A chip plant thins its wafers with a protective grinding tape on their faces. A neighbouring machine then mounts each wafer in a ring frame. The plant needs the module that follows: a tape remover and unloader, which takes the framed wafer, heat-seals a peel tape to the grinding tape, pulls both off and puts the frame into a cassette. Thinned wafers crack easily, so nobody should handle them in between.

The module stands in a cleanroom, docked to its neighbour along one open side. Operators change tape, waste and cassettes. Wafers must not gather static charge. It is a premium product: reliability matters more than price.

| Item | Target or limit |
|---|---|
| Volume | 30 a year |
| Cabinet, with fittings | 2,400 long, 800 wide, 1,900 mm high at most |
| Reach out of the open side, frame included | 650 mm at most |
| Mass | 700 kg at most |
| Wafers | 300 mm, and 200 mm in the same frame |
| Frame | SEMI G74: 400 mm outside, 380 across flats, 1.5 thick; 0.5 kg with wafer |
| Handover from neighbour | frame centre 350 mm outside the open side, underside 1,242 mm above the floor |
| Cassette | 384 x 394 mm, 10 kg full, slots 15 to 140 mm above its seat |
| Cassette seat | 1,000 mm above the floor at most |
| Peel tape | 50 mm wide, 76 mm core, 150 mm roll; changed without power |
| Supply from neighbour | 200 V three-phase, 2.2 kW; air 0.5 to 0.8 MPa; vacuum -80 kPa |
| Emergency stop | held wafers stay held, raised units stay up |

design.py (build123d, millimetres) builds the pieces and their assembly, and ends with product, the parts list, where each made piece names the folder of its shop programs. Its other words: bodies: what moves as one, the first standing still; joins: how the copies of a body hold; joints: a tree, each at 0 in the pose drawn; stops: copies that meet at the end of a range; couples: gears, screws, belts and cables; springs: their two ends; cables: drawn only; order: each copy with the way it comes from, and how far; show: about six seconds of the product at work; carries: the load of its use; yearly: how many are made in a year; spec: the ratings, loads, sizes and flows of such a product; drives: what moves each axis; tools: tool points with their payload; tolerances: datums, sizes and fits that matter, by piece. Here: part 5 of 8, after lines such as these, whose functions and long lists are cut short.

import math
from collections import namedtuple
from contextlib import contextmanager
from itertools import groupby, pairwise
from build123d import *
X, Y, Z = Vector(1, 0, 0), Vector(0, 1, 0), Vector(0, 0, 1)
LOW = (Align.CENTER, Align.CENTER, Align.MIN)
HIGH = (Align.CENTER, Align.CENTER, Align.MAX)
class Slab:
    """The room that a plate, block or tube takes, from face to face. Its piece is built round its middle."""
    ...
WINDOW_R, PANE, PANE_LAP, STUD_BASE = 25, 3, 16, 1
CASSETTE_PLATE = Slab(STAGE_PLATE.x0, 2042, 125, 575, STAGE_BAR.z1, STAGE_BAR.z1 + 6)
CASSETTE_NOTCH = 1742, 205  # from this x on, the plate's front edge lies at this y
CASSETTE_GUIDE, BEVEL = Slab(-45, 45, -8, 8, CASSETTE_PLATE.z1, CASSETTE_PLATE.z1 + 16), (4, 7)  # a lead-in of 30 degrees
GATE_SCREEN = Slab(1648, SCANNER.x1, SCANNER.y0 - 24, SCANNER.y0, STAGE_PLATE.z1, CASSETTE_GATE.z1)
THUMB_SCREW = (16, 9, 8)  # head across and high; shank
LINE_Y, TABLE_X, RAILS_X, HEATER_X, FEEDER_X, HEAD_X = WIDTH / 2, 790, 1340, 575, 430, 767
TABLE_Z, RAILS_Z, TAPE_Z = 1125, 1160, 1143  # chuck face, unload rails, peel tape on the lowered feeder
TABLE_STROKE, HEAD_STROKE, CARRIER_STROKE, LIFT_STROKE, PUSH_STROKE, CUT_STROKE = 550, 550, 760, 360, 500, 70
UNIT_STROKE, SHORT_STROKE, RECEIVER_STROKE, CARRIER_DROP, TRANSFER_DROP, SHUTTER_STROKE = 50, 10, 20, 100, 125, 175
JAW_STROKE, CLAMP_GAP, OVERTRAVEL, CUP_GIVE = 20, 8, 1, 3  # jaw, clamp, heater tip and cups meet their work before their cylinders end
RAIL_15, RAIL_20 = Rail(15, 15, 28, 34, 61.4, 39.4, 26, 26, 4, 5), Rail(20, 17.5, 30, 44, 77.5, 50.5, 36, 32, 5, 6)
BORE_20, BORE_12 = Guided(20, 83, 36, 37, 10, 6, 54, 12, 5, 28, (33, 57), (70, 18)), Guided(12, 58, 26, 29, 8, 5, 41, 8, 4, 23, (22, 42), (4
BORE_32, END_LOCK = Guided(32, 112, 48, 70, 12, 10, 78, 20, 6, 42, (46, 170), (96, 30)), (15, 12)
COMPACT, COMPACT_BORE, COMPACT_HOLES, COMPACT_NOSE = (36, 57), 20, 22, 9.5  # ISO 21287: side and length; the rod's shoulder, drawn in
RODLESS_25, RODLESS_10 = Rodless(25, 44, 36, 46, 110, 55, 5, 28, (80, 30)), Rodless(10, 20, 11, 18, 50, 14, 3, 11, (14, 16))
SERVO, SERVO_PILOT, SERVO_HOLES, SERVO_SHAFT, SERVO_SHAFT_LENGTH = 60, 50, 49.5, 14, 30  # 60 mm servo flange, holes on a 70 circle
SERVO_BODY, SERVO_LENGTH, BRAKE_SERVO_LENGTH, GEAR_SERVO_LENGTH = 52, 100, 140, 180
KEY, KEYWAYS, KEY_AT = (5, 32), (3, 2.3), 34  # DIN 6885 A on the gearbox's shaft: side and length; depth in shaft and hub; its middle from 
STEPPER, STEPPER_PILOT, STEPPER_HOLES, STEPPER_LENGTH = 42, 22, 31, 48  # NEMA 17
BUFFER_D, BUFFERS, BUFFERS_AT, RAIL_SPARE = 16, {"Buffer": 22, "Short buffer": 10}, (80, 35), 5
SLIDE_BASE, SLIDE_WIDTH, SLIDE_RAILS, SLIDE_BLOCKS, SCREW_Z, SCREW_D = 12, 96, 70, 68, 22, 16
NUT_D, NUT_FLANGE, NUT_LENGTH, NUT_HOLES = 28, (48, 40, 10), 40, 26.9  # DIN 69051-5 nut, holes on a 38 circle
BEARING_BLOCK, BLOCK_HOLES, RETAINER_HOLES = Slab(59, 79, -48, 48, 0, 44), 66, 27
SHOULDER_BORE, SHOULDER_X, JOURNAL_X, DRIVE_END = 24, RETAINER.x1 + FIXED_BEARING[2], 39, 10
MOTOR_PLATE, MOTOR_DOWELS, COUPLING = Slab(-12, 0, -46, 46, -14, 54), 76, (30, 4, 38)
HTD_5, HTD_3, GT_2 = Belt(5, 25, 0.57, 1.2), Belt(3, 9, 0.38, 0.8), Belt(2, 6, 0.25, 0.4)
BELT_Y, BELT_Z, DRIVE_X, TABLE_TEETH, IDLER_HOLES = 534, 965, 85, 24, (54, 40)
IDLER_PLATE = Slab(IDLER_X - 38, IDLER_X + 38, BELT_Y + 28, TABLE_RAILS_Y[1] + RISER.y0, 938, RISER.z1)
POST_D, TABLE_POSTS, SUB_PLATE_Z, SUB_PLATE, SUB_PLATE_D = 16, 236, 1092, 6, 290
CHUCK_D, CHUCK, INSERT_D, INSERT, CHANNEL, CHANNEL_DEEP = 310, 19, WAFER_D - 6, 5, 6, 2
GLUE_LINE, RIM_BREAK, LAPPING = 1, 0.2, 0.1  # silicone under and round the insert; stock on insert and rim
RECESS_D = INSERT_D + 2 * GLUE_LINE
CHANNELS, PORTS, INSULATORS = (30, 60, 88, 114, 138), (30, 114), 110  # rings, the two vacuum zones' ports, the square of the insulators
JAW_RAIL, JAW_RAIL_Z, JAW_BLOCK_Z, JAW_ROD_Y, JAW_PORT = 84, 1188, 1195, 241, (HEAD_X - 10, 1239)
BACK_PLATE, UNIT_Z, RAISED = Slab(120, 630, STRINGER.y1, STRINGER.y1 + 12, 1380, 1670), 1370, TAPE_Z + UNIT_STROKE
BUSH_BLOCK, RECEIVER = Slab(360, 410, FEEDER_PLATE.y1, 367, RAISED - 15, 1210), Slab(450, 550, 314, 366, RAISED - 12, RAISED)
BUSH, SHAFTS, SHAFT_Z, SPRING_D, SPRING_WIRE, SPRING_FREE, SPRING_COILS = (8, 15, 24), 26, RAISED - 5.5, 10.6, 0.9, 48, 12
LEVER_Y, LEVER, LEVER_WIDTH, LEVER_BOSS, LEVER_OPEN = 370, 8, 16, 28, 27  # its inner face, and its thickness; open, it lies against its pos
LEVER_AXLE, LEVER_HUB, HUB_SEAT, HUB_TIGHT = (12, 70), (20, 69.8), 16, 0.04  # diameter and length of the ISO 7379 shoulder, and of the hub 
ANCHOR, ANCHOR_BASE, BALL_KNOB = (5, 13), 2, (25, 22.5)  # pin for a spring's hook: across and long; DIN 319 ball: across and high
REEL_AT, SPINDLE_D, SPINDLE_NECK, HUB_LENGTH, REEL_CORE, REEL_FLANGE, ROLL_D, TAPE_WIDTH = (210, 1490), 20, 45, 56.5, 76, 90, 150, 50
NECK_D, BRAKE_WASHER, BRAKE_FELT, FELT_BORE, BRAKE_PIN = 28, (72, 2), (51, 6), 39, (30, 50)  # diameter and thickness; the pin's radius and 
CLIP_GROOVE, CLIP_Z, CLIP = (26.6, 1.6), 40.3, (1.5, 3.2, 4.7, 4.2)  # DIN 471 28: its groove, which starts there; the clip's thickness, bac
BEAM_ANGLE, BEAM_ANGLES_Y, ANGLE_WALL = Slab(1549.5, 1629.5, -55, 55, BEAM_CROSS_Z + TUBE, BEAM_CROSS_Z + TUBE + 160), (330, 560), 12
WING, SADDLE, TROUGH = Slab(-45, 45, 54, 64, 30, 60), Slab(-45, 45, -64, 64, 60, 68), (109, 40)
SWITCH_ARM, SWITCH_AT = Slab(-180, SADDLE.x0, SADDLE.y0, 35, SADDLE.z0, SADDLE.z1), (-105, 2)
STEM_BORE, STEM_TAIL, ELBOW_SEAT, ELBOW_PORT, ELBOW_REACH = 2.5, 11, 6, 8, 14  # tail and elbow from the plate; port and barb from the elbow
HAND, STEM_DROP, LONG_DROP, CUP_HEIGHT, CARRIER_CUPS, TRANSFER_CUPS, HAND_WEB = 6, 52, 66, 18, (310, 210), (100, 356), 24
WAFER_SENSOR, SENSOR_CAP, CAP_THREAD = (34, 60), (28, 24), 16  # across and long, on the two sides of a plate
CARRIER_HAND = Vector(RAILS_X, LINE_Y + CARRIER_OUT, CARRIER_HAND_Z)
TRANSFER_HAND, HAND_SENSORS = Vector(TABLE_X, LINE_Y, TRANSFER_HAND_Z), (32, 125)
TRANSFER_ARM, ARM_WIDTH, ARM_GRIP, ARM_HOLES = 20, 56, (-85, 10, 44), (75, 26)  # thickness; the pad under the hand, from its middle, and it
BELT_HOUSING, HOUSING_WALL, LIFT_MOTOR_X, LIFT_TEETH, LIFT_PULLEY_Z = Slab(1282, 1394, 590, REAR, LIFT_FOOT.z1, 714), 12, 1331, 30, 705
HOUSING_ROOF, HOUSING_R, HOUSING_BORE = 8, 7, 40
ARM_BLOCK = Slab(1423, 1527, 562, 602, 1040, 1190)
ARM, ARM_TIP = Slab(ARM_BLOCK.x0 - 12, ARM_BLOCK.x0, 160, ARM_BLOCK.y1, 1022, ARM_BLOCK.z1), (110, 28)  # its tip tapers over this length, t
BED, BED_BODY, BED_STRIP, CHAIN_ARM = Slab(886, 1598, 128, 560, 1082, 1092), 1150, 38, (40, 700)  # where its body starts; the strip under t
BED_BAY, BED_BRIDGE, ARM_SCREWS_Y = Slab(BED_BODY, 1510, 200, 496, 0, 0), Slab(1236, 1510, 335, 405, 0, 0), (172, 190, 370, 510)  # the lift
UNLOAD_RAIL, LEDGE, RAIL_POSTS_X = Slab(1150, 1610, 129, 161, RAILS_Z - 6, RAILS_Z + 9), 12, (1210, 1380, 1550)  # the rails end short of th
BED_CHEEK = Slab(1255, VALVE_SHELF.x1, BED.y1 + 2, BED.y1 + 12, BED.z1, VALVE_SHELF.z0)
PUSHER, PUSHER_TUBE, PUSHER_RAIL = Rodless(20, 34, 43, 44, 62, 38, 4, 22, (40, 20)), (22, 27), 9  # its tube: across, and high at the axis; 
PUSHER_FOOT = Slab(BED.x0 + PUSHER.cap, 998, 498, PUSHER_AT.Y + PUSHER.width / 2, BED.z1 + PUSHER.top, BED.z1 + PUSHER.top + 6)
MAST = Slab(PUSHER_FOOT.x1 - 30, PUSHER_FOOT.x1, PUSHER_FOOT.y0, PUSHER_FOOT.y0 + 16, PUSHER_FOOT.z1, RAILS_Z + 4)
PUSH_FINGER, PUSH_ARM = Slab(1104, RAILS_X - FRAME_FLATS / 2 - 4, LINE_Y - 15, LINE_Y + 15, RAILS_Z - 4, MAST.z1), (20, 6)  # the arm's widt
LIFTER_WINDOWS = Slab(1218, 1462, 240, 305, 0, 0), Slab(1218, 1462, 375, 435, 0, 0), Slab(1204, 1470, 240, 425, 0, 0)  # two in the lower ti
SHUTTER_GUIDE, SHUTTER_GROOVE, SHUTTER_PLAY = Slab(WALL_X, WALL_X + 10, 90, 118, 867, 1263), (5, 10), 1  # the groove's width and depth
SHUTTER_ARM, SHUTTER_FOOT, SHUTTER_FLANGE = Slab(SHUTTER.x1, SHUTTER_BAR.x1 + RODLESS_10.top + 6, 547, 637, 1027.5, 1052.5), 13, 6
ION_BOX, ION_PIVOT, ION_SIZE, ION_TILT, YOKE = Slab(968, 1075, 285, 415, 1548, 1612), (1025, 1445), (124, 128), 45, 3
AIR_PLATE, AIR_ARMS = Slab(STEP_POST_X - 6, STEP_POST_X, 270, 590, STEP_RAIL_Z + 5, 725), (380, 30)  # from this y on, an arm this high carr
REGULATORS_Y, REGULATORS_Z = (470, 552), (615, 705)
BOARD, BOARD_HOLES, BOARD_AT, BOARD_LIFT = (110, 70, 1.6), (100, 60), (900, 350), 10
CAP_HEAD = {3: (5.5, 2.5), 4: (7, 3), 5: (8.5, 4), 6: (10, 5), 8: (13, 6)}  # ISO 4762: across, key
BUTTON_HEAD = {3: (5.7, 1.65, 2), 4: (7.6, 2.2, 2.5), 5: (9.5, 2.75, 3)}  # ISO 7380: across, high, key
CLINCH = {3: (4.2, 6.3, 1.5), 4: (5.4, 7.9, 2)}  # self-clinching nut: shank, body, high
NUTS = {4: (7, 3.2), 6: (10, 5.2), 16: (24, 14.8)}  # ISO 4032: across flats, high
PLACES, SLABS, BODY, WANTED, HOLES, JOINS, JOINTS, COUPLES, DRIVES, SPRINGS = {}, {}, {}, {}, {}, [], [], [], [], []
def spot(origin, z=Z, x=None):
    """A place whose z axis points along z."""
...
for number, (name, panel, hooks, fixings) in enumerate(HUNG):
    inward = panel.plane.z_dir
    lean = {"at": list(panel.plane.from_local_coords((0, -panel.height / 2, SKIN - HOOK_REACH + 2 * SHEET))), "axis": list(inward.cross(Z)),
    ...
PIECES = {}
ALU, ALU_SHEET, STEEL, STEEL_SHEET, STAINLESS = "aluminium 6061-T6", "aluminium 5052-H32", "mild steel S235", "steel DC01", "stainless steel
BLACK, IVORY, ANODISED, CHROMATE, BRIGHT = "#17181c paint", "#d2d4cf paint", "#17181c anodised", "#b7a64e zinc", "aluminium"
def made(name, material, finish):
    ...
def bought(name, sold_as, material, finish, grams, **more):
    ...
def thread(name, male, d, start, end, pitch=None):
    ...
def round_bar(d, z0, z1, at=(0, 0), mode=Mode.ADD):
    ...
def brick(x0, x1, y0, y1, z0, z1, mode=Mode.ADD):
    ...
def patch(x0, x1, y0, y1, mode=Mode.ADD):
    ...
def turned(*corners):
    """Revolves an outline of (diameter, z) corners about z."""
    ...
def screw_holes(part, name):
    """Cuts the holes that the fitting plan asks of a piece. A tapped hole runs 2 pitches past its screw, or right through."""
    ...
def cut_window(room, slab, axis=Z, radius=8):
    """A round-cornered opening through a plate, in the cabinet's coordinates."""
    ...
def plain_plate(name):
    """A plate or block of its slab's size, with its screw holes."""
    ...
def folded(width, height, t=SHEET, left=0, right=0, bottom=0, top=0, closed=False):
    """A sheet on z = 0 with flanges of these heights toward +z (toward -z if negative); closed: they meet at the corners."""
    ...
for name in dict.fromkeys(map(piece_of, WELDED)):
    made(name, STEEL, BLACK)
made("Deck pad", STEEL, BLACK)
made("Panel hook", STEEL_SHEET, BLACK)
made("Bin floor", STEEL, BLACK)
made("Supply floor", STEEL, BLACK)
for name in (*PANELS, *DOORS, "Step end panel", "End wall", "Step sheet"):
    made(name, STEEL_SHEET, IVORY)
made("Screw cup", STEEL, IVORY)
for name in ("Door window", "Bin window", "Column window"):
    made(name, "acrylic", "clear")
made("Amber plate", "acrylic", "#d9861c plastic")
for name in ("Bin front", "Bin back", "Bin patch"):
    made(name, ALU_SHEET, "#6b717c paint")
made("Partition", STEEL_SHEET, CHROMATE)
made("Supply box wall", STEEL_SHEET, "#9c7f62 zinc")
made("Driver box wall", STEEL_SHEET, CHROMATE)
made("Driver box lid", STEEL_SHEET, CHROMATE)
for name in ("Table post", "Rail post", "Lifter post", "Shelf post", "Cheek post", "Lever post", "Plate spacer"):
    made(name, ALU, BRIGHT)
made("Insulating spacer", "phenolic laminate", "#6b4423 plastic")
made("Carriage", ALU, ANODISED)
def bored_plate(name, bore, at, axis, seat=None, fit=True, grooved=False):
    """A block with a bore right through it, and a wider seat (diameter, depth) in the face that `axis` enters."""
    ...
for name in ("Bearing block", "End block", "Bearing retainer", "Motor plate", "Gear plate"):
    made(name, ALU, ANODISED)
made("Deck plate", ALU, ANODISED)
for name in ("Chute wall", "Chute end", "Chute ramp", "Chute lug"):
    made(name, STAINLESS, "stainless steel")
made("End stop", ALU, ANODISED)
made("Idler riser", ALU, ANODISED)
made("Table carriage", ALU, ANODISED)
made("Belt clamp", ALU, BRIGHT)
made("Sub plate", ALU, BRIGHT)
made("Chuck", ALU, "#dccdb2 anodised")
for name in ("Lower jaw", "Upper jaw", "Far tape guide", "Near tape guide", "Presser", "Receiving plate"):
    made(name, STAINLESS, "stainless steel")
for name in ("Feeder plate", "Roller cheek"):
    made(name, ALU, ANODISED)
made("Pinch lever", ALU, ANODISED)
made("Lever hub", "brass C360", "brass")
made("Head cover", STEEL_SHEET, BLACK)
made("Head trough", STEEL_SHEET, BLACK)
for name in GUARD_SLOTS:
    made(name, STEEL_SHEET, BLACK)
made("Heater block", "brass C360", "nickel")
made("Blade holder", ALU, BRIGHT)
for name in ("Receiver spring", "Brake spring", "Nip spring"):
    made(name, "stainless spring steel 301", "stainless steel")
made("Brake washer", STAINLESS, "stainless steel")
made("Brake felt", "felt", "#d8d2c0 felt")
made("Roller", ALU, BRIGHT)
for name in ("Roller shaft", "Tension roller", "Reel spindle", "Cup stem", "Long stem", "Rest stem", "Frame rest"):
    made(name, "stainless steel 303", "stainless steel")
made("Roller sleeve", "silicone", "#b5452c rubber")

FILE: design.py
def make_reel_spindle():  # its neck ends 1 short of the hub, which the brake holds against the knob
    neck, end, (floor, wide) = SPINDLE_NECK - 1, SPINDLE_NECK + HUB_LENGTH, CLIP_GROOVE
    with BuildPart() as part:
        turned((0, 0), (NECK_D - 1, 0), (NECK_D, 0.5), (NECK_D, CLIP_Z), (floor, CLIP_Z), (floor, CLIP_Z + wide), (NECK_D, CLIP_Z + wide), (NECK_D, neck - 0.5),
               (NECK_D - 1, neck), (SPINDLE_D - 0.1, neck), (SPINDLE_D - 0.1, end - 1), (SPINDLE_D - 2.1, end), (0, end))
        screw_holes(part, "Reel spindle")
    return part.part


made("Reel hub", "acetal (POM)", "white plastic")


def make_reel_hub():  # for a 76 mm (3 inch) core
    seat = LINE_Y - TAPE_WIDTH / 2 - BACK_PLATE.y1 - SPINDLE_NECK
    with BuildPart() as part:
        turned((SPINDLE_D, 0), (REEL_FLANGE, 0), (REEL_FLANGE, seat), (REEL_CORE, seat), (REEL_CORE, HUB_LENGTH - 2), (REEL_CORE - 4, HUB_LENGTH), (SPINDLE_D, HUB_LENGTH))
    return part.part


# ---- Unloader
made("Belt housing", ALU, ANODISED)


def make_belt_housing():
    slab = BELT_HOUSING
    with BuildPart() as part:
        Box(*slab.size)
        with BuildSketch(Plane.XY.offset(-slab.dz / 2)):
            with Locations((HOUSING_WALL + 10, 0)):
                RectangleRounded(slab.dx + 20, slab.dy - 2 * HOUSING_WALL, HOUSING_R)
        extrude(amount=slab.dz - HOUSING_ROOF, mode=Mode.SUBTRACT)
        round_bar(HOUSING_BORE, 0, slab.dz / 2, (LIFT_MOTOR_X - slab.x, 0), Mode.SUBTRACT)
        screw_holes(part, "Belt housing")
    return part.part


made("Lift motor plate", ALU, BRIGHT)


def make_lift_motor_plate():
    return bored_plate("Lift motor plate", SERVO_PILOT + 0.05, (0, 0, 0), -Z)


made("Lift arm", ALU, ANODISED)


def make_lift_arm():
    corners = (ARM.y1, ARM.z0), (ARM.y1, ARM.z1), (ARM_BLOCK.y0, ARM.z1), (ARM_BLOCK.y0, BED.z0), (ARM.y0, BED.z0), (ARM.y0, BED.z0 - ARM_TIP[1]), (ARM.y0 + ARM_TIP[0], ARM.z0)
    with BuildPart() as part:
        with BuildSketch(Plane.YZ):
            Polygon(*((y - ARM.y, z - ARM.z) for y, z in corners), align=None)
        extrude(amount=ARM.dx / 2, both=True)
        screw_holes(part, "Lift arm")
    return part.part


made("Bed plate", ALU, ANODISED)

def make_bed_plate():
    """A fork round the lifter, with a strip for the pusher, a pad for the cheek and an arm for the cable chain's end."""
    with BuildPart() as part:
        with BuildSketch(Plane(-Vector(BED.x, BED.y, BED.dz / 2))) as outline:
            patch(BED_BODY, BED.x1, BED.y0, BED.y1)
            patch(BED_BAY.x0, BED_BAY.x1, BED_BAY.y0, BED_BAY.y1, Mode.SUBTRACT)
            patch(BED_BRIDGE.x0, BED_BRIDGE.x1, BED_BRIDGE.y0, BED_BRIDGE.y1)
            patch(BED.x0, BED_BODY, BED.y1 - BED_STRIP, BED.y1)
            patch(BED_CHEEK.x0, BED_CHEEK.x1, BED.y1, BED_CHEEK.y1)
            patch(BED.x1 - CHAIN_ARM[0], BED.x1, BED.y1, CHAIN_ARM[1])
            fillet(outline.vertices(), 3)
        extrude(amount=BED.dz)
        screw_holes(part, "Bed plate")
    return part.part


for name in ("Pusher foot", "Pusher arm"):
    made(name, ALU, BRIGHT)


def make_pusher_foot():
    """It covers the slider, and carries the mast beside the cylinder."""
    slab = PUSHER_FOOT
    with BuildPart() as part:
        with BuildSketch(Plane(-Vector(slab.x, slab.y, slab.dz / 2))) as outline:
            patch(slab.x0, slab.x0 + PUSHER.slider, slab.y1 - PUSHER.width, slab.y1)
            patch(MAST.x0, MAST.x1, MAST.y0, MAST.y0 + 2 * MAST.dy)
            fillet(outline.vertices(), 2)
        extrude(amount=slab.dz)
        screw_holes(part, "Pusher foot")
    return part.part


def make_pusher_arm():  # a pad on the mast, a pad on the finger, and a bar between them
    (wide, thick), tip = PUSH_ARM, Vector(PUSH_FINGER.x - 4 - MAST.x, LINE_Y - MAST.y)
    with BuildPart() as part:
        with BuildSketch():
            with Locations((0, 0), tip):
                RectangleRounded(MAST.dx, wide + 4, 3)
            SlotArc(Edge.make_line((0, 0), tip), wide)
        extrude(amount=thick)
        screw_holes(part, "Pusher arm")
    return part.part


made("Lifter plate", ALU, BRIGHT)
made("Lifter top plate", ALU, "#3a3631 anodised")


def lifter_tier(name, windows):
    slab = SLABS[name]
    with BuildPart() as part:
        Box(*slab.size)
        fillet(part.edges().filter_by(Axis.Z), 8)
        for room in windows:
            cut_window(room, slab)
        screw_holes(part, name)
    return part.part


def make_lifter_plate():
    return lifter_tier("Lifter plate", LIFTER_WINDOWS[:2])


def make_lifter_top_plate():
    return lifter_tier("Lifter top plate", LIFTER_WINDOWS[2:])


made("Unload rail", ALU, BRIGHT)


def bevel(slab, wall):
    """Cuts the lead-in along the top of a wall that stands at y = wall and looks toward +y."""
    top = slab.dz / 2
    with BuildSketch(Plane.YZ) as slope:
        Polygon((wall, top - BEVEL[1]), (wall, top), (wall - BEVEL[0], top), align=None)
    extrude(slope.sketch, slab.dx / 2, both=True, mode=Mode.SUBTRACT)


def make_unload_rail():  # takes a SEMI G74 frame, 380 across its flats, and centres it from 5 mm off
    with BuildPart() as part:
        Box(*UNLOAD_RAIL.size)
        with Locations((0, UNLOAD_RAIL.dy - LEDGE, RAILS_Z - UNLOAD_RAIL.z0)):
            Box(*UNLOAD_RAIL.size, mode=Mode.SUBTRACT)
        bevel(UNLOAD_RAIL, UNLOAD_RAIL.dy / 2 - LEDGE)
        screw_holes(part, "Unload rail")
    return part.part


made("Cassette guide", "acetal (POM)", "black plastic")


def make_cassette_guide():
    with BuildPart() as part:
        Box(*CASSETTE_GUIDE.size)
        bevel(CASSETTE_GUIDE, CASSETTE_GUIDE.y1)
        screw_holes(part, "Cassette guide")
    return part.part


made("Shutter", "PC", "clear")
made("Shutter guide", "acetal (POM)", "white plastic")
for name in ("Shutter bar", "Shutter arm"):
    made(name, ALU, BRIGHT)


def make_shutter():
    return plain_plate("Shutter")


def make_shutter_guide():
    with BuildPart() as part:
        Box(*SHUTTER_GUIDE.size)
        with Locations(Y * (SHUTTER_GUIDE.dy - SHUTTER_GROOVE[1]) / 2):
            Box(*SHUTTER_GROOVE, SHUTTER_GUIDE.dz, mode=Mode.SUBTRACT)
        screw_holes(part, "Shutter guide")
    return part.part


def make_shutter_bar():
    return plain_plate("Shutter bar")


def make_shutter_arm():  # its foot stands on the shutter, and its flange reaches over the guide to the cylinder and the switch
    with BuildPart() as part:
        Box(*SHUTTER_ARM.size)
        with Locations((-SHUTTER_FLANGE, SHUTTER_FOOT, 0)):
            Box(*SHUTTER_ARM.size, mode=Mode.SUBTRACT)
        screw_holes(part, "Shutter arm")
    return part.part


# ---- Carrier, transfer and ioniser
made("Beam angle", ALU, ANODISED)


def make_beam_angle():
    with BuildPart() as part:
        Box(*BEAM_ANGLE.size)
        with Locations((ANGLE_WALL, 0, ANGLE_WALL)):
            Box(*BEAM_ANGLE.size, mode=Mode.SUBTRACT)
        screw_holes(part, "Beam angle")
    return part.part


made("Saddle", ALU, BRIGHT)


def make_saddle():
    """It carries the hand's cylinder, and the vacuum switch on an arm."""
    with BuildPart() as part:
        Box(*SADDLE.size)
        with Locations(SWITCH_ARM.middle - SADDLE.middle):
            Box(*SWITCH_ARM.size)
        screw_holes(part, "Saddle")
    return part.part


made("Beam trough", ALU_SHEET, ANODISED)


def make_beam_trough():
    with BuildPart() as part:
        folded(BEAM, TROUGH[0] + 2, bottom=TROUGH[1], top=TROUGH[1])
        screw_holes(part, "Beam trough")
    return part.part


for name in ("Carrier hand", "Transfer hand", "Transfer arm"):
    made(name, ALU, "#3a3631 anodised")


def make_carrier_hand():
    rod = CARRIER_ROD - CARRIER_HAND
    with BuildPart() as part:
        with BuildSketch():
            with GridLocations(1, CARRIER_CUPS[1], 1, 2):
                SlotCenterToCenter(CARRIER_CUPS[0], HAND_WEB)
            with Locations((rod.X, 0), (-rod.X, 0)):
                Rectangle(HAND_WEB + 6, CARRIER_CUPS[1])
        extrude(amount=HAND)
        screw_holes(part, "Carrier hand")
    return part.part


def make_transfer_hand():
    x0, x1 = ARM_GRIP[0] + ARM_GRIP[2] / 2 - 8, HAND_SENSORS[1]
    with BuildPart() as part:
        with BuildSketch():
            with GridLocations(TRANSFER_CUPS[0], 1, 2, 1):
                SlotCenterToCenter(TRANSFER_CUPS[1], HAND_WEB, rotation=90)
            with Locations(((x0 + x1) / 2, 0)):
                SlotCenterToCenter(x1 - x0, ARM_GRIP[2])
        extrude(amount=HAND)
        screw_holes(part, "Transfer hand")
    return part.part


def make_transfer_arm():  # a pad under the cylinder, a pad under the hand, and a beam between them
    rod, grip = TRANSFER_ROD - TRANSFER_HAND, Vector((ARM_GRIP[0] + ARM_GRIP[1]) / 2, 0)
    with BuildPart() as part:
        with BuildSketch():
            with Locations(rod):
                RectangleRounded(BORE_32.width + 2, BORE_32.thick - 2, 5)
            with Locations(grip):
                RectangleRounded(ARM_GRIP[1] - ARM_GRIP[0], ARM_GRIP[2], 5)
            SlotArc(Edge.make_line(rod, grip), ARM_WIDTH)
        extrude(amount=TRANSFER_ARM)
        screw_holes(part, "Transfer arm")
    return part.part


def cup_stem(name, thick, drop):
    """Its shoulder lies on a plate `thick`; the nut and the elbow screw onto its tail."""
    low, top = CUP_HEIGHT - drop, thick + STEM_TAIL
    with BuildPart() as part:
        turned((0, low), (9, low), (10, low + 0.5), (10, 0), (4.5, 0), (4.5, 2), (6, 2), (6, top - 0.5), (5, top), (0, top))
        screw_holes(part, name)
        round_bar(STEM_BORE, low, top, mode=Mode.SUBTRACT)
    return part.part


def make_cup_stem():
    return cup_stem("Cup stem", HAND, STEM_DROP)


def make_long_stem():
    return cup_stem("Long stem", HAND, LONG_DROP)


def make_rest_stem():
    return cup_stem("Rest stem", SUB_PLATE, REST_DROP)


made("Ioniser yoke", ALU_SHEET, "#8b8d90 anodised")


def make_ioniser_yoke():
    drop = ION_BOX.z0 - ION_PIVOT[1] + 22
    with BuildPart() as part:
        folded(70, ION_SIZE[1] + 2 * YOKE, YOKE, bottom=drop, top=drop)
        with BuildSketch(Plane.XZ) as taper:
            Polygon((20, drop), (35, 20), (40, 20), (40, drop), align=None)
            mirror(about=Plane.YZ)
        extrude(amount=ION_SIZE[1], both=True, mode=Mode.SUBTRACT)
        screw_holes(part, "Ioniser yoke")
    return part.part


made("Interface board", "FR4", "green plastic")


def make_interface_board():
    with BuildPart() as part:
        Box(*BOARD, align=LOW)
        screw_holes(part, "Interface board")
    return part.part


# ---- Plain plates and blocks
for name in ("Lower shelf", "Upper shelf"):
    made(name, STEEL, BLACK)
for name in ("Air plate", "Riser", "Idler plate", "Head base", "Lift base", "Carrier base", "Upright", "Sensor bar", "Chain anchor", "Jaw post",
             "Back plate", "Heater cap", "Feeder cap", "Lift cheek", "Lift foot", "Arm block", "Stage plate", "Stage bar", "Hanger",
             "Beam end cap", "Ioniser plate", "Head bracket", "Jaw slide", "Jaw cap", "Loop bracket", "Loop arm", "Rear rail seat", "End plate",
             "Bed cheek", "Lifter mast", "Lifter foot", "Lifter leg", "Lifter hanger", "Trough leg", "Guard ledge"):
    made(name, ALU, ANODISED)
made("Supply box lid", STEEL_SHEET, "#9c7f62 zinc")
for name in ("Docking bracket", "Clamp plate"):
    made(name, STAINLESS, "stainless steel")
made("Bin bottom", ALU_SHEET, "#6b717c paint")
made("Bin band", ALU_SHEET, "#8a909b paint")
for name in ("Bin guide", "Bin stop", "Pusher finger"):
    made(name, "acetal (POM)", "white plastic")
made("Stop plate", ALU_SHEET, ANODISED)
made("End pane", "acrylic", "clear")
for name in ("Rail seat", "Belt hanger", "Blade clamp", "Cutter bar", "Bush block", "Pusher mast", "Valve shelf", "Cassette plate", "Wing", "Guard grip"):
    made(name, ALU, BRIGHT)
made("Jaw pad", "foam", "#b5452c rubber")  # firm silicone sponge
made("Heat shield", "PPS-GF40", "#6b4423 plastic")
made("Beam cover", ALU_SHEET, "#85888e anodised")


def make_step_sheet():
    return plain_plate("Step sheet")


def make_foot_plate():
    return plain_plate("Foot plate")


def make_step_foot_plate():
    return plain_plate("Step foot plate")


def make_lower_shelf():
    return plain_plate("Lower shelf")


def make_upper_shelf():
    return plain_plate("Upper shelf")


def make_air_plate():
    with BuildPart() as part:
        with BuildSketch(Plane(-Vector(AIR_PLATE.dx / 2, AIR_PLATE.y, AIR_PLATE.z), x_dir=Y, z_dir=X)) as outline:
            patch(AIR_PLATE.y0, AIR_ARMS[0], AIR_PLATE.z0, AIR_PLATE.z1)
            for z in REGULATORS_Z:
                patch(AIR_ARMS[0], AIR_PLATE.y1, z - AIR_ARMS[1] / 2, z + AIR_ARMS[1] / 2)
            fillet(outline.vertices(), 2)
        extrude(amount=AIR_PLATE.dx)
        screw_holes(part, "Air plate")
    return part.part


def make_supply_box_lid():
    return plain_plate("Supply box lid")


def make_docking_bracket():
    return plain_plate("Docking bracket")


def make_bin_bottom():
    return plain_plate("Bin bottom")


def make_bin_band():
    return plain_plate("Bin band")


def make_bin_stop():
    return plain_plate("Bin stop")


def make_stop_plate():
    return plain_plate("Stop plate")


def make_end_pane():
    return plain_plate("End pane")


def make_riser():
    return plain_plate("Riser")


def make_idler_plate():
    return plain_plate("Idler plate")


def make_belt_hanger():
    return plain_plate("Belt hanger")


def make_upright():
    return plain_plate("Upright")


def make_sensor_bar():
    return plain_plate("Sensor bar")


def make_head_bracket():
    return plain_plate("Head bracket")


def make_jaw_slide():
    return plain_plate("Jaw slide")


def make_jaw_cap():
    return plain_plate("Jaw cap")


def make_loop_bracket():
    return plain_plate("Loop bracket")


def make_loop_arm():
    return plain_plate("Loop arm")


def make_chain_anchor():
    return plain_plate("Chain anchor")


def make_blade_clamp():
    return plain_plate("Blade clamp")


def make_jaw_pad():
    return plain_plate("Jaw pad")


def make_jaw_post():
    return plain_plate("Jaw post")


def make_back_plate():
    return plain_plate("Back plate")


def make_heater_cap():
    return plain_plate("Heater cap")


def make_cutter_bar():
    return plain_plate("Cutter bar")


def make_feeder_cap():
    return plain_plate("Feeder cap")


def make_clamp_plate():
    return plain_plate("Clamp plate")


def make_bush_block():
    return plain_plate("Bush block")


def make_lift_cheek():
    return plain_plate("Lift cheek")


def make_lift_foot():
    return plain_plate("Lift foot")


def make_arm_block():
    return plain_plate("Arm block")


def make_pusher_mast():
    return plain_plate("Pusher mast")


def make_pusher_finger():
    return plain_plate("Pusher finger")


def make_valve_shelf():
    return plain_plate("Valve shelf")


def make_bed_cheek():
    return plain_plate("Bed cheek")


def make_lifter_mast():
    return plain_plate("Lifter mast")


def make_lifter_foot():
    return plain_plate("Lifter foot")


def make_lifter_leg():
    return plain_plate("Lifter leg")


def make_lifter_hanger():
    return plain_plate("Lifter hanger")


def make_trough_leg():
    return plain_plate("Trough leg")


def make_end_plate():
    return plain_plate("End plate")

def make_guard_ledge():
    return plain_plate("Guard ledge")


def make_guard_grip():
    return plain_plate("Guard grip")


def make_stage_plate():
    return plain_plate("Stage plate")


def make_stage_bar():
    return plain_plate("Stage bar")


def make_cassette_plate():
    x, y = CASSETTE_NOTCH
    with BuildPart() as part:
        Box(*CASSETTE_PLATE.size)
        cut_window(Slab(x, CASSETTE_PLATE.x1 + 20, CASSETTE_PLATE.y0 - 20, y, 0, 0), CASSETTE_PLATE)
        screw_holes(part, "Cassette plate")
    return part.part


made("Gate screen", STEEL_SHEET, IVORY)


def make_gate_screen():
    with BuildPart() as part:
        folded(GATE_SCREEN.dx, GATE_SCREEN.dz, bottom=GATE_SCREEN.dy)
        screw_holes(part, "Gate screen")
    return part.part


def make_hanger():
    return plain_plate("Hanger")


def make_wing():
    return plain_plate("Wing")


def make_beam_end_cap():
    return plain_plate("Beam end cap")


def make_beam_cover():
    return plain_plate("Beam cover")


def make_ioniser_plate():
    return plain_plate("Ioniser plate")


# ============================================================ bought parts


def hexagon(across, z0, z1, mode=Mode.ADD):
    with BuildSketch(Plane.XY.offset(z0)) as flats:
        RegularPolygon(across / 2, 6, major_radius=False)
    extrude(flats.sketch, z1 - z0, mode=mode)


def ring(bore, outside, z0, z1):
    with BuildPart() as part:
        turned((bore, z0), (outside, z0), (outside, z1), (bore, z1))
    return part.part


def cap_screw(size, length):
    head, key = CAP_HEAD[size]
    with BuildPart() as part:
        turned((0, -length), (0.8 * size, -length), (size, 0.1 * size - length), (size, 0), (head, 0), (head, 0.9 * size), (head - 0.2 * size, size), (0, size))
        hexagon(key, 0.45 * size, size, Mode.SUBTRACT)
    return part.part


def button_screw(size, length):
    head, high, key = BUTTON_HEAD[size]
    with BuildPart() as part:
        turned((0, -length), (0.8 * size, -length), (size, 0.1 * size - length), (size, 0), (head, 0), (head, 0.15 * high), (0.8 * head, 0.65 * high), (0.5 * head, high), (0, high))
        hexagon(key, 0.35 * high, high, Mode.SUBTRACT)
    return part.part


def grub_screw(size, length):
    with BuildPart() as part:
        turned((0, -length), (0.8 * size, -length), (size, 0.1 * size - length), (size, 0), (0, 0))
        hexagon(size / 2, -size / 2, 0, Mode.SUBTRACT)
    return part.part


def nut(size):
    with BuildPart() as part:
        hexagon(NUTS[size][0], 0, NUTS[size][1])
        Hole(size / 2)
    return part.part


def clinch_nut(size):
    shank, body, high = CLINCH[size]
    with BuildPart() as part:
        turned((size, -0.9), (shank, -0.9), (shank, 0), (body, 0), (body, high), (size, high))
    return part.part


def pin(length, d=6):
    with BuildPart() as part:
        turned((0, 0), (d - 0.8, 0), (d, 0.8), (d, length - 0.8), (d - 0.8, length), (0, length))
    return part.part


for name in PLACES:
    for start, standard in (("Cap screw", "ISO4762"), ("Button screw", "ISO7380"), ("Set screw", "ISO4026"), ("Nut M", "ISO4032")):
        if name.startswith(start):
            PIECES[name] = {"bought": f"{standard} {name.split()[-1]}", "finish": "stainless steel"}
PIECES.update({f"Clinch nut M{size}": {"bought": f"CLINCH M{size}"} for size in CLINCH})
PIECES.update({"Dowel": {"bought": "ISO2338 6x16"}, "Stop pin": {"bought": "ISO2338 6x30"}, "Brake pin": {"bought": "ISO2338 6x50"}, "Roller clip": {"bought": "DIN6799 6"}})
PIECES["Rocker pin"] = {"bought": "ISO2338 4x24", "finish": "stainless steel"}


def make_roller_clip():
    with BuildPart() as part:
        turned((6, 0), (12, 0), (12, 0.7), (6, 0.7))
        brick(0, 7, -2.65, 2.65, 0, 1, Mode.SUBTRACT)
    return part.part


bought("Brake clip", "shaft circlip DIN 471 28 x 1.5, groove 26.6 x 1.6", "spring steel", "blackened spring steel", 3, flexible=True)


def make_brake_clip():
    inner, (thick, back, lug, gap) = CLIP_GROOVE[0] / 2, CLIP
    with BuildPart() as part:
        with BuildSketch():
            with Locations((0, 0.2 * back)):
                Circle(inner + 0.8 * back)
            Rectangle(3 * gap, inner + lug, align=(Align.CENTER, Align.MAX))
            Circle(inner + lug, mode=Mode.INTERSECT)
            Circle(inner, mode=Mode.SUBTRACT)
            Rectangle(gap, 2 * inner, align=(Align.CENTER, Align.MAX), mode=Mode.SUBTRACT)
            with Locations((0, -inner - 2)), GridLocations(2 * gap, 1, 2, 1):  # for the pliers
                Circle(1, mode=Mode.SUBTRACT)
        extrude(amount=thick)
    return part.part


bought("Pulley key", "parallel key DIN6885 A 5 x 5 x 32, steel C45", "steel C45", "bright steel", 6)


def make_pulley_key():
    with BuildPart() as part:
        with BuildSketch():
            SlotOverall(KEY[1], KEY[0])
        extrude(amount=KEY[0])
    return part.part


bought("Lever axle", "shoulder screw 12 x 70, M10, ISO 7379, 12.9", "alloy steel 12.9", "blackened steel", 85)
bought("Spring anchor", "anchor pin for an extension spring, 5 x 13, stud M5", "stainless steel", "stainless steel", 5)
bought("Lever knob", "ball knob DIN 319 C25, M6, black", "phenolic plastic", "black plastic", 11)
thread("Lever axle", True, 10, Z * 0, Z * -16)
thread("Spring anchor", True, ANCHOR[0], Z * 0, Z * -LEVER)


def make_lever_axle():
    d, long = LEVER_AXLE[0] - 0.04, LEVER_AXLE[1]
    with BuildPart() as part:
        turned((0, -16), (8.5, -16), (10, -15), (10, 0), (d, 0), (d, long), (18, long), (18, long + 7), (16, long + 8), (0, long + 8))
        hexagon(6, long + 3, long + 8, Mode.SUBTRACT)
    return part.part


def make_spring_anchor():
    d, top = ANCHOR[0], ANCHOR_BASE + ANCHOR[1]
    with BuildPart() as part:
        turned((0, -LEVER), (d, -LEVER), (d, top), (8, top), (8, top + 1.5), (0, top + 1.5))
        hexagon(8, 0, ANCHOR_BASE)
    return part.part


def make_lever_knob():
    d, high = BALL_KNOB
    with BuildPart() as part:
        with Locations(Z * (high - d / 2)):
            Sphere(d / 2)
        round_bar(d, -d, 0, mode=Mode.SUBTRACT)
        screw_holes(part, "Lever knob")
    return part.part


bought("Weld stud", "projection weld screw M4 x 10, base 14", "steel", IVORY, 2)
thread("Weld stud", True, 4, Z * STUD_BASE, Z * (STUD_BASE + 10))


def make_weld_stud():
    with BuildPart() as part:
        round_bar(14, 0, STUD_BASE)
        round_bar(4, STUD_BASE, STUD_BASE + 10)
    return part.part


bought("Board standoff", "hexagon standoff M3 x 10, male and female", "brass", "nickel", 2)
thread("Board standoff", True, 3, Z * 0, Z * -6)


def make_board_standoff():
    with BuildPart() as part:
        hexagon(5.5, 0, BOARD_LIFT)
        round_bar(3, -6, 0)
        screw_holes(part, "Board standoff")
    return part.part


# ---- Bearings, guides and screws
for name, sold_as, grams in (("Paired bearing", "paired angular contact ball bearings 7001 DB, 12 x 28 x 16", (12, 30)), ("Floating bearing", "BEARING 6000", (6, 13)), ("Roller bearing", "BEARING 688", (1, 3))):
    for part, weight in zip((" inner ring", " outer ring"), grams):
        bought(name + part, sold_as, "bearing steel", "ground steel", weight)


def bearing_ring(size, outer):
    bore, outside, wide = size
    split = bore + 0.32 * (outside - bore)
    return ring(split + 0.1, outside, 0, wide) if outer else ring(bore, split, 0, wide)


bought("Ball bush", "linear ball bush LM8UU, 8 x 15 x 24", "bearing steel", "ground steel", 16)
bought("Receiver shaft", "hardened shoulder screw 8 x 90, M6", "stainless steel", "ground steel", 43)
SHAFT_LENGTH = RECEIVER.x0 - BUSH_BLOCK.x0
thread("Receiver shaft", True, 6, Z * SHAFT_LENGTH, Z * (SHAFT_LENGTH + 11))


def make_receiver_shaft():
    with BuildPart() as part:
        turned((0, -5.5), (13, -5.5), (13, 0), (BUSH[0] - 0.03, 0), (BUSH[0] - 0.03, SHAFT_LENGTH), (6, SHAFT_LENGTH), (6, SHAFT_LENGTH + 11), (0, SHAFT_LENGTH + 11))
        hexagon(4, -5.5, -2, Mode.SUBTRACT)
    return part.part


def rail_section(size, length, play, mode=Mode.ADD):
    half, waist, high = size.width / 2 + play, 0.365 * size.width + play, size.height
    with BuildSketch(Plane.YZ) as section:
        Polygon((0, 0), (half, 0), (half, 0.45 * high), (waist, 0.58 * high), (waist, 0.68 * high), (half, 0.8 * high), (half, high + play), (0, high + play), align=None)
        mirror(about=Plane.YZ)
    extrude(section.sketch, length / 2, both=True, mode=mode)


GUIDES = {"Table": (RAIL_20, TABLE_RAIL_LENGTH), "Jaw": (RAIL_15, JAW_RAIL), **{name: (RAIL_15, sizes[1]) for name, sizes in SLIDES.items()}}
for name, (size, length) in GUIDES.items():
    sold_as = f"profile rail and carriages {size.width}, standard, {length:.0f} long"
    bought(name + " rail", sold_as, "bearing steel", "ground steel", round(length * (2.2 if size is RAIL_20 else 1.45)))
    bought(name + " block", sold_as, "bearing steel", "ground steel", 300 if size is RAIL_20 else 180)


def profile_rail(name):
    with BuildPart() as part:
        rail_section(*GUIDES[name], 0)
        screw_holes(part, name + " rail")
    return part.part


def rail_block(name):
    size = GUIDES[name][0]
    with BuildPart() as part:
        with Locations((0, 0, 4.5)):
            Box(size.steel, size.block_width, size.top - 4.5, align=LOW)
            Box(size.block_length, size.block_width - 1, size.top - 5.5, align=LOW)
        rail_section(size, size.block_length, 0.05, Mode.SUBTRACT)
        screw_holes(part, name + " block")
    return part.part


for name, lead in (("Carrier", 20), ("Head", 10), ("Lift", 5)):
    sold_as = f"ball screw and nut 16 x {lead}, thread {SLIDES[name][0] - 91:.0f} long"
    bought(name + " ball screw", sold_as, "bearing steel", "bright steel", round(1.4 * SLIDES[name][0]))
    bought(name + " ball nut", sold_as, "bearing steel", "grey steel", 220)
    thread(name + " ball screw", True, 12, Z * JOURNAL_X, Z * (JOURNAL_X + 14), 1)

def ball_screw(name):
    """Its ends are machined for a 12 mm fixed and a 10 mm floating bearing."""
    shoulder, start = SLIDES[name][0] - BEARING_BLOCK.dx + 4, 20 if name == "Lift" else 22
    with BuildPart() as part:
        turned((0, start), (DRIVE_END - 1, start), (DRIVE_END, start + 0.5), (DRIVE_END, JOURNAL_X + 2), (12, JOURNAL_X + 2), (12, SHOULDER_X), (SCREW_D, SHOULDER_X),
               (SCREW_D, shoulder - 1), (SCREW_D - 2, shoulder), (10, shoulder), (10, shoulder + 10.5), (9, shoulder + 11), (0, shoulder + 11))
    return part.part


def ball_nut(name):
    across, flats, thick = NUT_FLANGE
    with BuildPart() as part:
        round_bar(across, -thick, 0)
        Box(across, flats, 2 * thick, mode=Mode.INTERSECT)
        round_bar(NUT_D, 0, NUT_LENGTH - 1)
        Hole(SCREW_D / 2 + 0.05)
        screw_holes(part, name + " ball nut")
    return part.part


bought("Lock nut", "bearing lock nut M12 x 1 with collar", "steel", "black steel", 20)
thread("Lock nut", False, 12, Z * 7, Z * 15, 1)


def make_lock_nut():
    with BuildPart() as part:
        round_bar(17, 0, 7)
        hexagon(19, 7, 15)
        Hole(6)
    return part.part


bought("Coupling", "disc coupling 30, clamp hubs 14 and 10", "aluminium", "aluminium", 55)


def make_coupling():  # its slits and screws are left out
    d, long = COUPLING[0], COUPLING[2] - COUPLING[1]
    with BuildPart() as part:
        turned((SERVO_SHAFT, 0), (d, 0), (d, 13), (d - 4, 13), (d - 4, long - 13), (d, long - 13), (d, long), (DRIVE_END, long), (DRIVE_END, 16), (SERVO_SHAFT, 16))
    return part.part


for name, long in BUFFERS.items():
    bought(name, f"urethane stop {BUFFER_D} x {long}, stud M4", "polyurethane", "#c9a23a plastic", 2 + long // 4)
    thread(name, True, 4, Z * 0, Z * -8)


def buffer(name):
    long = BUFFERS[name]
    with BuildPart() as part:
        turned((0, -8), (4, -8), (4, 0), (BUFFER_D, 0), (BUFFER_D, long - 1), (BUFFER_D - 2, long), (0, long))
    return part.part


# ---- Belts and pulleys; the belts' teeth, and the slits and screws of the clamp hubs, are left out


def pulley(belt, teeth, bore, hub, keyed=False):
    """Flanged, with a clamp hub that ends `hub` below the belt's middle."""
    d, half = 2 * (pitch_radius(belt, teeth) - belt.land), belt.width / 2 + 0.5
    with BuildPart() as part:
        turned((bore, -hub), (min(d, bore + 12), -hub), (min(d, bore + 12), -half - 1), (d + 5, -half - 1), (d + 5, -half), (d, -half), (d, half), (d + 5, half), (d + 5, half + 1), (bore, half + 1))
        with PolarLocations(d / 2, teeth):
            Box(0.8 * belt.pitch, 0.55 * belt.pitch, 2 * half, mode=Mode.SUBTRACT)
        if keyed:
            brick(0, bore / 2 + KEYWAYS[1], -KEY[0] / 2, KEY[0] / 2, -hub, half + 1, Mode.SUBTRACT)
    return part.part


def belt_loop(belt, span, teeth):
    """Round a pulley at the origin and another at x = span."""
    with BuildPart() as part:
        with BuildSketch():
            for grow, mode in ((belt.back, Mode.ADD), (-belt.land, Mode.SUBTRACT)):
                r0, r1 = (pitch_radius(belt, n) + grow for n in teeth)
                lean = math.asin((r0 - r1) / span)
                (x0, y0), (x1, y1) = ((x + r * math.sin(lean), r * math.cos(lean)) for x, r in ((0, r0), (span, r1)))
                with BuildLine():
                    Line((x0, y0), (x1, y1))
                    ThreePointArc((x1, y1), (span + r1, 0), (x1, -y1))
                    Line((x1, -y1), (x0, -y0))
                    ThreePointArc((x0, -y0), (-r0, 0), (x0, y0))
                make_face(mode=mode)
        extrude(amount=belt.width / 2, both=True)
    return part.part


bought("Table pulley", "timing pulley HTD 5M, 24 teeth, 25 mm belt, clamp hub 14 with keyway 5", "aluminium", BRIGHT, 95)
bought("Lift pulley", "timing pulley HTD 3M, 30 teeth, 9 mm belt, clamp hub 10", "aluminium", BRIGHT, 30)
bought("Lift motor pulley", "timing pulley HTD 3M, 30 teeth, 9 mm belt, clamp hub 14", "aluminium", BRIGHT, 28)
bought("Roller pulley", "timing pulley GT2, 40 teeth, 6 mm belt, clamp hub 8", "aluminium", BRIGHT, 16)
bought("Motor pulley", "timing pulley GT2, 20 teeth, 6 mm belt, clamp hub 5", "aluminium", BRIGHT, 6)
bought("Table belt", "timing belt HTD 5M, 25 wide, urethane, 1570 long", "rubber", "#b9b4a4 rubber", 170, flexible=True)
bought("Lift belt", "timing belt HTD 3M, 9 wide, 378 long", "rubber", "black rubber", 9, flexible=True)
bought("Tension belt", "timing belt GT2, 6 wide, 208 long", "rubber", "black rubber", 2, flexible=True)
for name, grams in (("Idler axle", 45), ("Idler wheel", 110)):
    bought(name, "toothed idler HTD 5M, 24 teeth, on two ball bearings, stud M10", "steel", "bright steel", grams)
IDLER_SEAT = IDLER_PLATE.y0 - BELT_Y
thread("Idler axle", True, 10, Z * IDLER_SEAT, Z * (IDLER_SEAT + 11))


def make_idler_axle():
    half = HTD_5.width / 2 + 1.55
    with BuildPart() as part:
        turned((0, -half - 4), (18, -half - 4), (18, -half), (11.95, -half), (11.95, half), (18, half), (18, IDLER_SEAT), (10, IDLER_SEAT), (10, IDLER_SEAT + 11), (0, IDLER_SEAT + 11))
        hexagon(6, -half - 4, -half, Mode.SUBTRACT)
    return part.part


# ---- Motors
SERVOS = {"Servo": ("AC servo motor 200 V 200 W, 0.64 N m, 3000 rpm, 17-bit encoder", SERVO_LENGTH, SERVO_SHAFT_LENGTH, 1000),
          "Brake servo": ("AC servo motor 200 V 200 W, 0.64 N m, 3000 rpm, 17-bit encoder, 24 V holding brake", BRAKE_SERVO_LENGTH, SERVO_SHAFT_LENGTH, 1500),
          "Geared servo": ("AC servo motor 200 V 400 W, 1.27 N m, 17-bit encoder, with planetary gearbox 10:1, keyed shaft 14", GEAR_SERVO_LENGTH, 52, 2700)}
for name, (sold_as, _, _, grams) in SERVOS.items():
    bought(name + " case", sold_as, "aluminium", "#2a2c30 paint", grams - 200)
    bought(name + " shaft", sold_as, "steel", "bright steel", 200)


def servo_case(name):
    long = SERVOS[name][1]
    with BuildPart() as part:
        with BuildSketch():
            RectangleRounded(SERVO, SERVO, 3)
        extrude(amount=-7)
        with BuildSketch(Plane.XY.offset(-7)):
            RectangleRounded(SERVO_BODY, SERVO_BODY, 16)
        extrude(amount=32 - long)
        round_bar(SERVO_BODY - 4, -long, 25 - long)  # encoder
        round_bar(SERVO_PILOT, 0, 3)
        round_bar(SERVO_SHAFT + 0.06, -12, 3, mode=Mode.SUBTRACT)
        round_bar(26.2, -42.05, -11.95, mode=Mode.SUBTRACT)
        screw_holes(part, name + " case")
    return part.part


def servo_shaft(name):
    out = SERVOS[name][2]
    with BuildPart() as part:
        turned((0, -42), (26, -42), (26, -12), (SERVO_SHAFT, -12), (SERVO_SHAFT, out - 0.5), (SERVO_SHAFT - 1, out), (0, out))
        if name == "Geared servo":
            with BuildSketch(Plane((SERVO_SHAFT / 2, 0, KEY_AT), x_dir=Z, z_dir=X)):
                SlotOverall(KEY[1], KEY[0])
            extrude(amount=-KEYWAYS[0], mode=Mode.SUBTRACT)
    return part.part


bought("Tension motor case", "NEMA 17 stepper motor, 42 x 48, 24 V 1.7 A, 0.55 N m", "steel", "black paint", 300)
bought("Tension motor shaft", PIECES["Tension motor case"]["bought"], "steel", "bright steel", 60)


def make_tension_motor_case():
    with BuildPart() as part:
        Box(STEPPER, STEPPER, STEPPER_LENGTH, align=HIGH)
        chamfer(part.edges().filter_by(Axis.Z), 4)
        round_bar(STEPPER_PILOT, 0, 2)
        round_bar(5.06, -8, 2, mode=Mode.SUBTRACT)
        round_bar(20.2, -38.05, -7.95, mode=Mode.SUBTRACT)
        screw_holes(part, "Tension motor case")
    return part.part


def make_tension_motor_shaft():
    with BuildPart() as part:
        turned((0, -38), (20, -38), (20, -8), (5, -8), (5, 24), (0, 24))
    return part.part


# ---- Air cylinders, each with flow controls and two position switches
GUIDED = {f"Guided cylinder {size.bore}x{stroke}": (size, stroke) for size, stroke in ((BORE_12, SHORT_STROKE), (BORE_20, UNIT_STROKE), (BORE_20, CARRIER_DROP), (BORE_32, TRANSFER_DROP))}
for name, (size, stroke) in GUIDED.items():
    sold_as = f"guided air cylinder {size.bore} x {stroke}, double-acting, ball-bush guides, with flow controls, two switches and a pilot-operated check valve with hand vent at the port that holds its load up"
    sold_as += ", and an end lock that holds it drawn in without air" * (size is not BORE_12)
    bought(name + " body", sold_as, "aluminium", BRIGHT, round(0.0017 * size.width * size.thick * (size.dead + stroke)))
    bought(name + " rod", sold_as, "stainless steel", "chrome", round(0.016 * size.rod_d**2 * (size.dead + stroke)) + 30)


def guided_body(name):
    size, stroke = GUIDED[name]
    z0 = size.plate + size.gap
    with BuildPart() as part:
        with Locations((0, 0, z0)):
            Box(size.width, size.thick, size.dead + stroke, align=LOW)
            with GridLocations(size.width - 14, size.thick, 2, 2):  # grooves for the switches
                Box(3, 5, size.dead + stroke, align=LOW, mode=Mode.SUBTRACT)
        if size is not BORE_12:
            with Locations(spot((0, -size.thick / 2, z0 + size.dead + stroke - 12), -Y)):
                round_bar(END_LOCK[0], 0, END_LOCK[1])
        screw_holes(part, name + " body")
        for x in (-size.rods / 2, size.rods / 2):
            round_bar(size.rod_d + 0.06, z0, z0 + size.dead + stroke, (x, 0), Mode.SUBTRACT)
        round_bar(size.bore / 2 + 0.06, z0, z0 + 12, mode=Mode.SUBTRACT)
        round_bar(size.bore, z0 + 12, z0 + 22 + stroke, mode=Mode.SUBTRACT)
    return part.part


def guided_rod(name):
    size, stroke = GUIDED[name]
    z0 = size.plate + size.gap
    with BuildPart() as part:
        Box(size.width - 2, size.thick - 4, size.plate, align=LOW)
        screw_holes(part, name + " rod")
        for x in (-size.rods / 2, size.rods / 2):
            round_bar(size.rod_d, size.plate, z0 + size.dead + stroke - 2, (x, 0))
        round_bar(size.bore / 2, size.plate, z0 + 12 + stroke)
        round_bar(size.bore - 0.1, z0 + 12 + stroke, z0 + 22 + stroke)
    return part.part


for name, material, finish, grams in (("body", "aluminium", BRIGHT, 140), ("rod", "stainless steel", "chrome", 45)):
    bought("Compact cylinder " + name, f"compact air cylinder {COMPACT_BORE} x {JAW_STROKE}, double-acting, rod end M6, with flow controls, two switches and a pilot-operated check valve with hand vent at the port that holds its load up", material, finish, grams)
thread("Compact cylinder rod", True, 6, Z * 0, Z * -10)


def make_compact_cylinder_body():
    side, long = COMPACT
    with BuildPart() as part:
        Box(side, side, long, align=LOW)
        chamfer(part.edges().filter_by(Axis.Z), 2)
        screw_holes(part, "Compact cylinder body")
        round_bar(COMPACT_BORE / 2 + 0.06, 0, 12, mode=Mode.SUBTRACT)
        round_bar(COMPACT_BORE, 12, 22 + JAW_STROKE, mode=Mode.SUBTRACT)
    return part.part


def make_compact_cylinder_rod():
    piston = COMPACT_NOSE + 12 + JAW_STROKE
    with BuildPart() as part:
        round_bar(6, -10, 0)
        round_bar(COMPACT_BORE / 2, 0, piston)
        round_bar(COMPACT_BORE - 0.1, piston, piston + 10)
    return part.part


RODLESS = {f"Rodless cylinder {size.bore}x{stroke}": (size, stroke) for size, stroke in ((RODLESS_10, CUT_STROKE), (RODLESS_10, SHUTTER_STROKE), (RODLESS_25, RAILS_X - TABLE_X))}
for name, (size, stroke) in RODLESS.items():
    sold_as = f"rodless air cylinder {size.bore} x {stroke} with built-in guide, flow controls and two switches"
    bought(name + " body", sold_as, "aluminium", BRIGHT, round(0.0018 * size.width * size.high * (stroke + size.slider + 2 * size.cap)))
    bought(name + " slider", sold_as, "aluminium", BRIGHT, round(0.002 * size.slider * size.width * size.high))


def rodless_barrel(size, long, play, mode=Mode.ADD):
    with BuildSketch(Plane.YZ) as section:
        Rectangle(size.width + 2 * play, size.high + play, align=(Align.CENTER, Align.MIN))
        with Locations((0, 0.6 * size.high)), GridLocations(size.width, 1, 2, 1):
            Rectangle(4 - 2 * play, 0.25 * size.high - 2 * play, mode=Mode.SUBTRACT)
    extrude(section.sketch, long / 2, both=True, mode=mode)


def rodless_body(name):
    size, stroke = RODLESS[name]
    with BuildPart() as part:
        rodless_barrel(size, stroke + size.slider, 0)
        with GridLocations(stroke + size.slider + size.cap, 1, 2, 1):
            Box(size.cap, size.width, size.top - 2, align=LOW)
        screw_holes(part, name + " body")
    return part.part


def rodless_slider(name):
    size = RODLESS[name][0]
    with BuildPart() as part:
        with Locations((0, 0, size.top)):
            Box(size.slider, size.width + 6, size.top - 0.4 * size.high, align=HIGH)
        rodless_barrel(size, size.slider, 0.05, Mode.SUBTRACT)
        screw_holes(part, name + " slider")
    return part.part


PUSHER_NAME = f"Rodless cylinder {PUSHER.bore}x{PUSH_STROKE}"
for name, grams in ((" body", 820), (" slider", 210)):
    bought(PUSHER_NAME + name, f"magnetically coupled rodless air cylinder {PUSHER.bore} x {PUSH_STROKE} with guide rail, flow controls and two switches", "aluminium", BRIGHT, grams)


def pusher_track(long, play, mode=Mode.ADD):
    with BuildSketch(Plane.YZ) as section:
        Rectangle(PUSHER.width / 2 + 2 * play, PUSHER_RAIL + play, align=(Align.CENTER, Align.MIN))
        with Locations((0, PUSHER_TUBE[1])):
            Circle(PUSHER_TUBE[0] / 2 + play)
    extrude(section.sketch, long / 2, both=True, mode=mode)


def make_pusher_body():
    """A round tube over a guide rail, between two end blocks."""
    with BuildPart() as part:
        with GridLocations(PUSH_STROKE + PUSHER.slider + PUSHER.cap, 1, 2, 1):
            Box(PUSHER.cap, PUSHER.width, PUSHER.top - 2, align=LOW)
        chamfer(part.edges().filter_by(Axis.X).group_by(Axis.Z)[-1], 1)
        pusher_track(PUSH_STROKE + PUSHER.slider, 0)
        screw_holes(part, PUSHER_NAME + " body")
    return part.part


def make_pusher_slider():
    with BuildPart() as part:
        brick(-PUSHER.slider / 2, PUSHER.slider / 2, -PUSHER.width / 2, PUSHER.width / 2, 2, PUSHER.top)
        pusher_track(PUSHER.slider, 0.05, Mode.SUBTRACT)
        screw_holes(part, PUSHER_NAME + " slider")
    return part.part


# ---- Table, hands and heater
bought("Insert bed", "elastic silicone adhesive for 200 C, bond line 1 mm", "adhesive", "#6d6f72 plastic", 65)
bought("Porous insert", "porous ceramic vacuum insert 294 x 5, two zones, with 0.1 of grinding stock", "ceramic", "#8f8d88 ceramic", 790)
bought("Heating mat", "silicone heating mat 200 V 600 W with thermocouple and thermal fuse", "silicone", "#a5482a rubber", 160)
bought("Vacuum fitting", "push-in fitting M5 for 6 mm tube, with FKM O-ring", "brass", "nickel", 6)
bought("Vacuum cup", "vacuum suction cup 15 mm, bellows, conductive nitrile, M5 male", "rubber", "black rubber", 4)
bought("Stem elbow", "barbed elbow for 4 mm tube, M6 female, with sealing ring", "brass", "nickel", 5)
bought("Wafer sensor", "photoelectric sensor 34 across, neck M16, 24 V 30 mA", "plastic", "black plastic", 70)
bought("Sensor cap", "domed nut M16, open at the top", "PA6", "black plastic", 14)
bought("Vacuum filter", "in-line vacuum filter with barb for 4 mm tube, stud M6", "brass", "nickel", 16)
bought("Thumb screw", "knurled thumb screw M4 x 8, head 16", "stainless steel", "stainless steel", 12)
bought("Cartridge heater", "cartridge heater 6.5 x 80, 200 V 125 W with thermocouple and earth lead", "stainless steel", "stainless steel", 12)
bought("Heater cut-out", "ceramic bimetal disc thermostat, thermal cut-out 230 C, opens when hot, reset by hand, 250 V 10 A, stud M4", "steatite ceramic", "white ceramic", 7)
bought("Tape sensor", "reflective photoelectric sensor for clear film, 24 V 20 mA, range 30 mm", "plastic", "black plastic", 15)
bought("Jaw sensor", "flat convergent-beam photoelectric sensor for clear film, 24 V 15 mA, range 20 mm", "plastic", "black plastic", 3)
bought("Sheet sensor", "reflective photoelectric sensor for clear film, 24 V 25 mA, range 300 mm", "plastic", "black plastic", 15)
bought("Blade", "cutter blade 9 x 0.5, pointed", "tool steel", "bright steel", 1)
bought("Peel tape roll", "heat-seal peel tape 50 wide on a 76 core", "PET", "#e6e0cf plastic", 850, prop=True)
bought("Reel knob", "knurled disc knob 90, stud M8", "PA6", "black plastic", 105)
bought("Ioniser knob", "knurled knob 40, stud M6", "PA6", "#6f727c plastic", 25)
thread("Vacuum fitting", True, 5, Z * 0, Z * -4)
thread("Vacuum cup", True, 5, Z * 0, Z * 4.5)
thread("Stem elbow", False, 6, Z * 0, Z * 6.5)
thread("Wafer sensor", True, 16, Z * 0, Z * (HAND + CAP_THREAD))
thread("Sensor cap", False, 16, Z * 0, Z * CAP_THREAD)
thread("Vacuum filter", True, 6, Z * 0, Z * (HAND + 7))
thread("Thumb screw", True, 4, Z * 0, Z * -THUMB_SCREW[2])
thread("Heater cut-out", True, 4, Z * 0, Z * -6)
thread("Reel knob", True, 8, Z * 0, Z * -14)
thread("Ioniser knob", True, 6, Z * 0, Z * -11)


def make_insert_bed():  # laid through a stencil that leaves the channels open, and filled up round the rim; it seals the two zones
    with BuildPart() as part:
        turned((0, -GLUE_LINE), (RECESS_D, -GLUE_LINE), (RECESS_D, INSERT), (INSERT_D, INSERT), (INSERT_D, 0), (0, 0))
        with BuildSketch():
            for r in CHANNELS[::-1]:
                Circle(r + CHANNEL / 2)
                Circle(r - CHANNEL / 2, mode=Mode.SUBTRACT)
            Rectangle(RECESS_D, CHANNEL, rotation=45, mode=Mode.SUBTRACT)
        extrude(amount=-GLUE_LINE, mode=Mode.SUBTRACT)
    return part.part


def make_porous_insert():
    with BuildPart() as part:
        round_bar(INSERT_D, 0, INSERT)
    return part.part
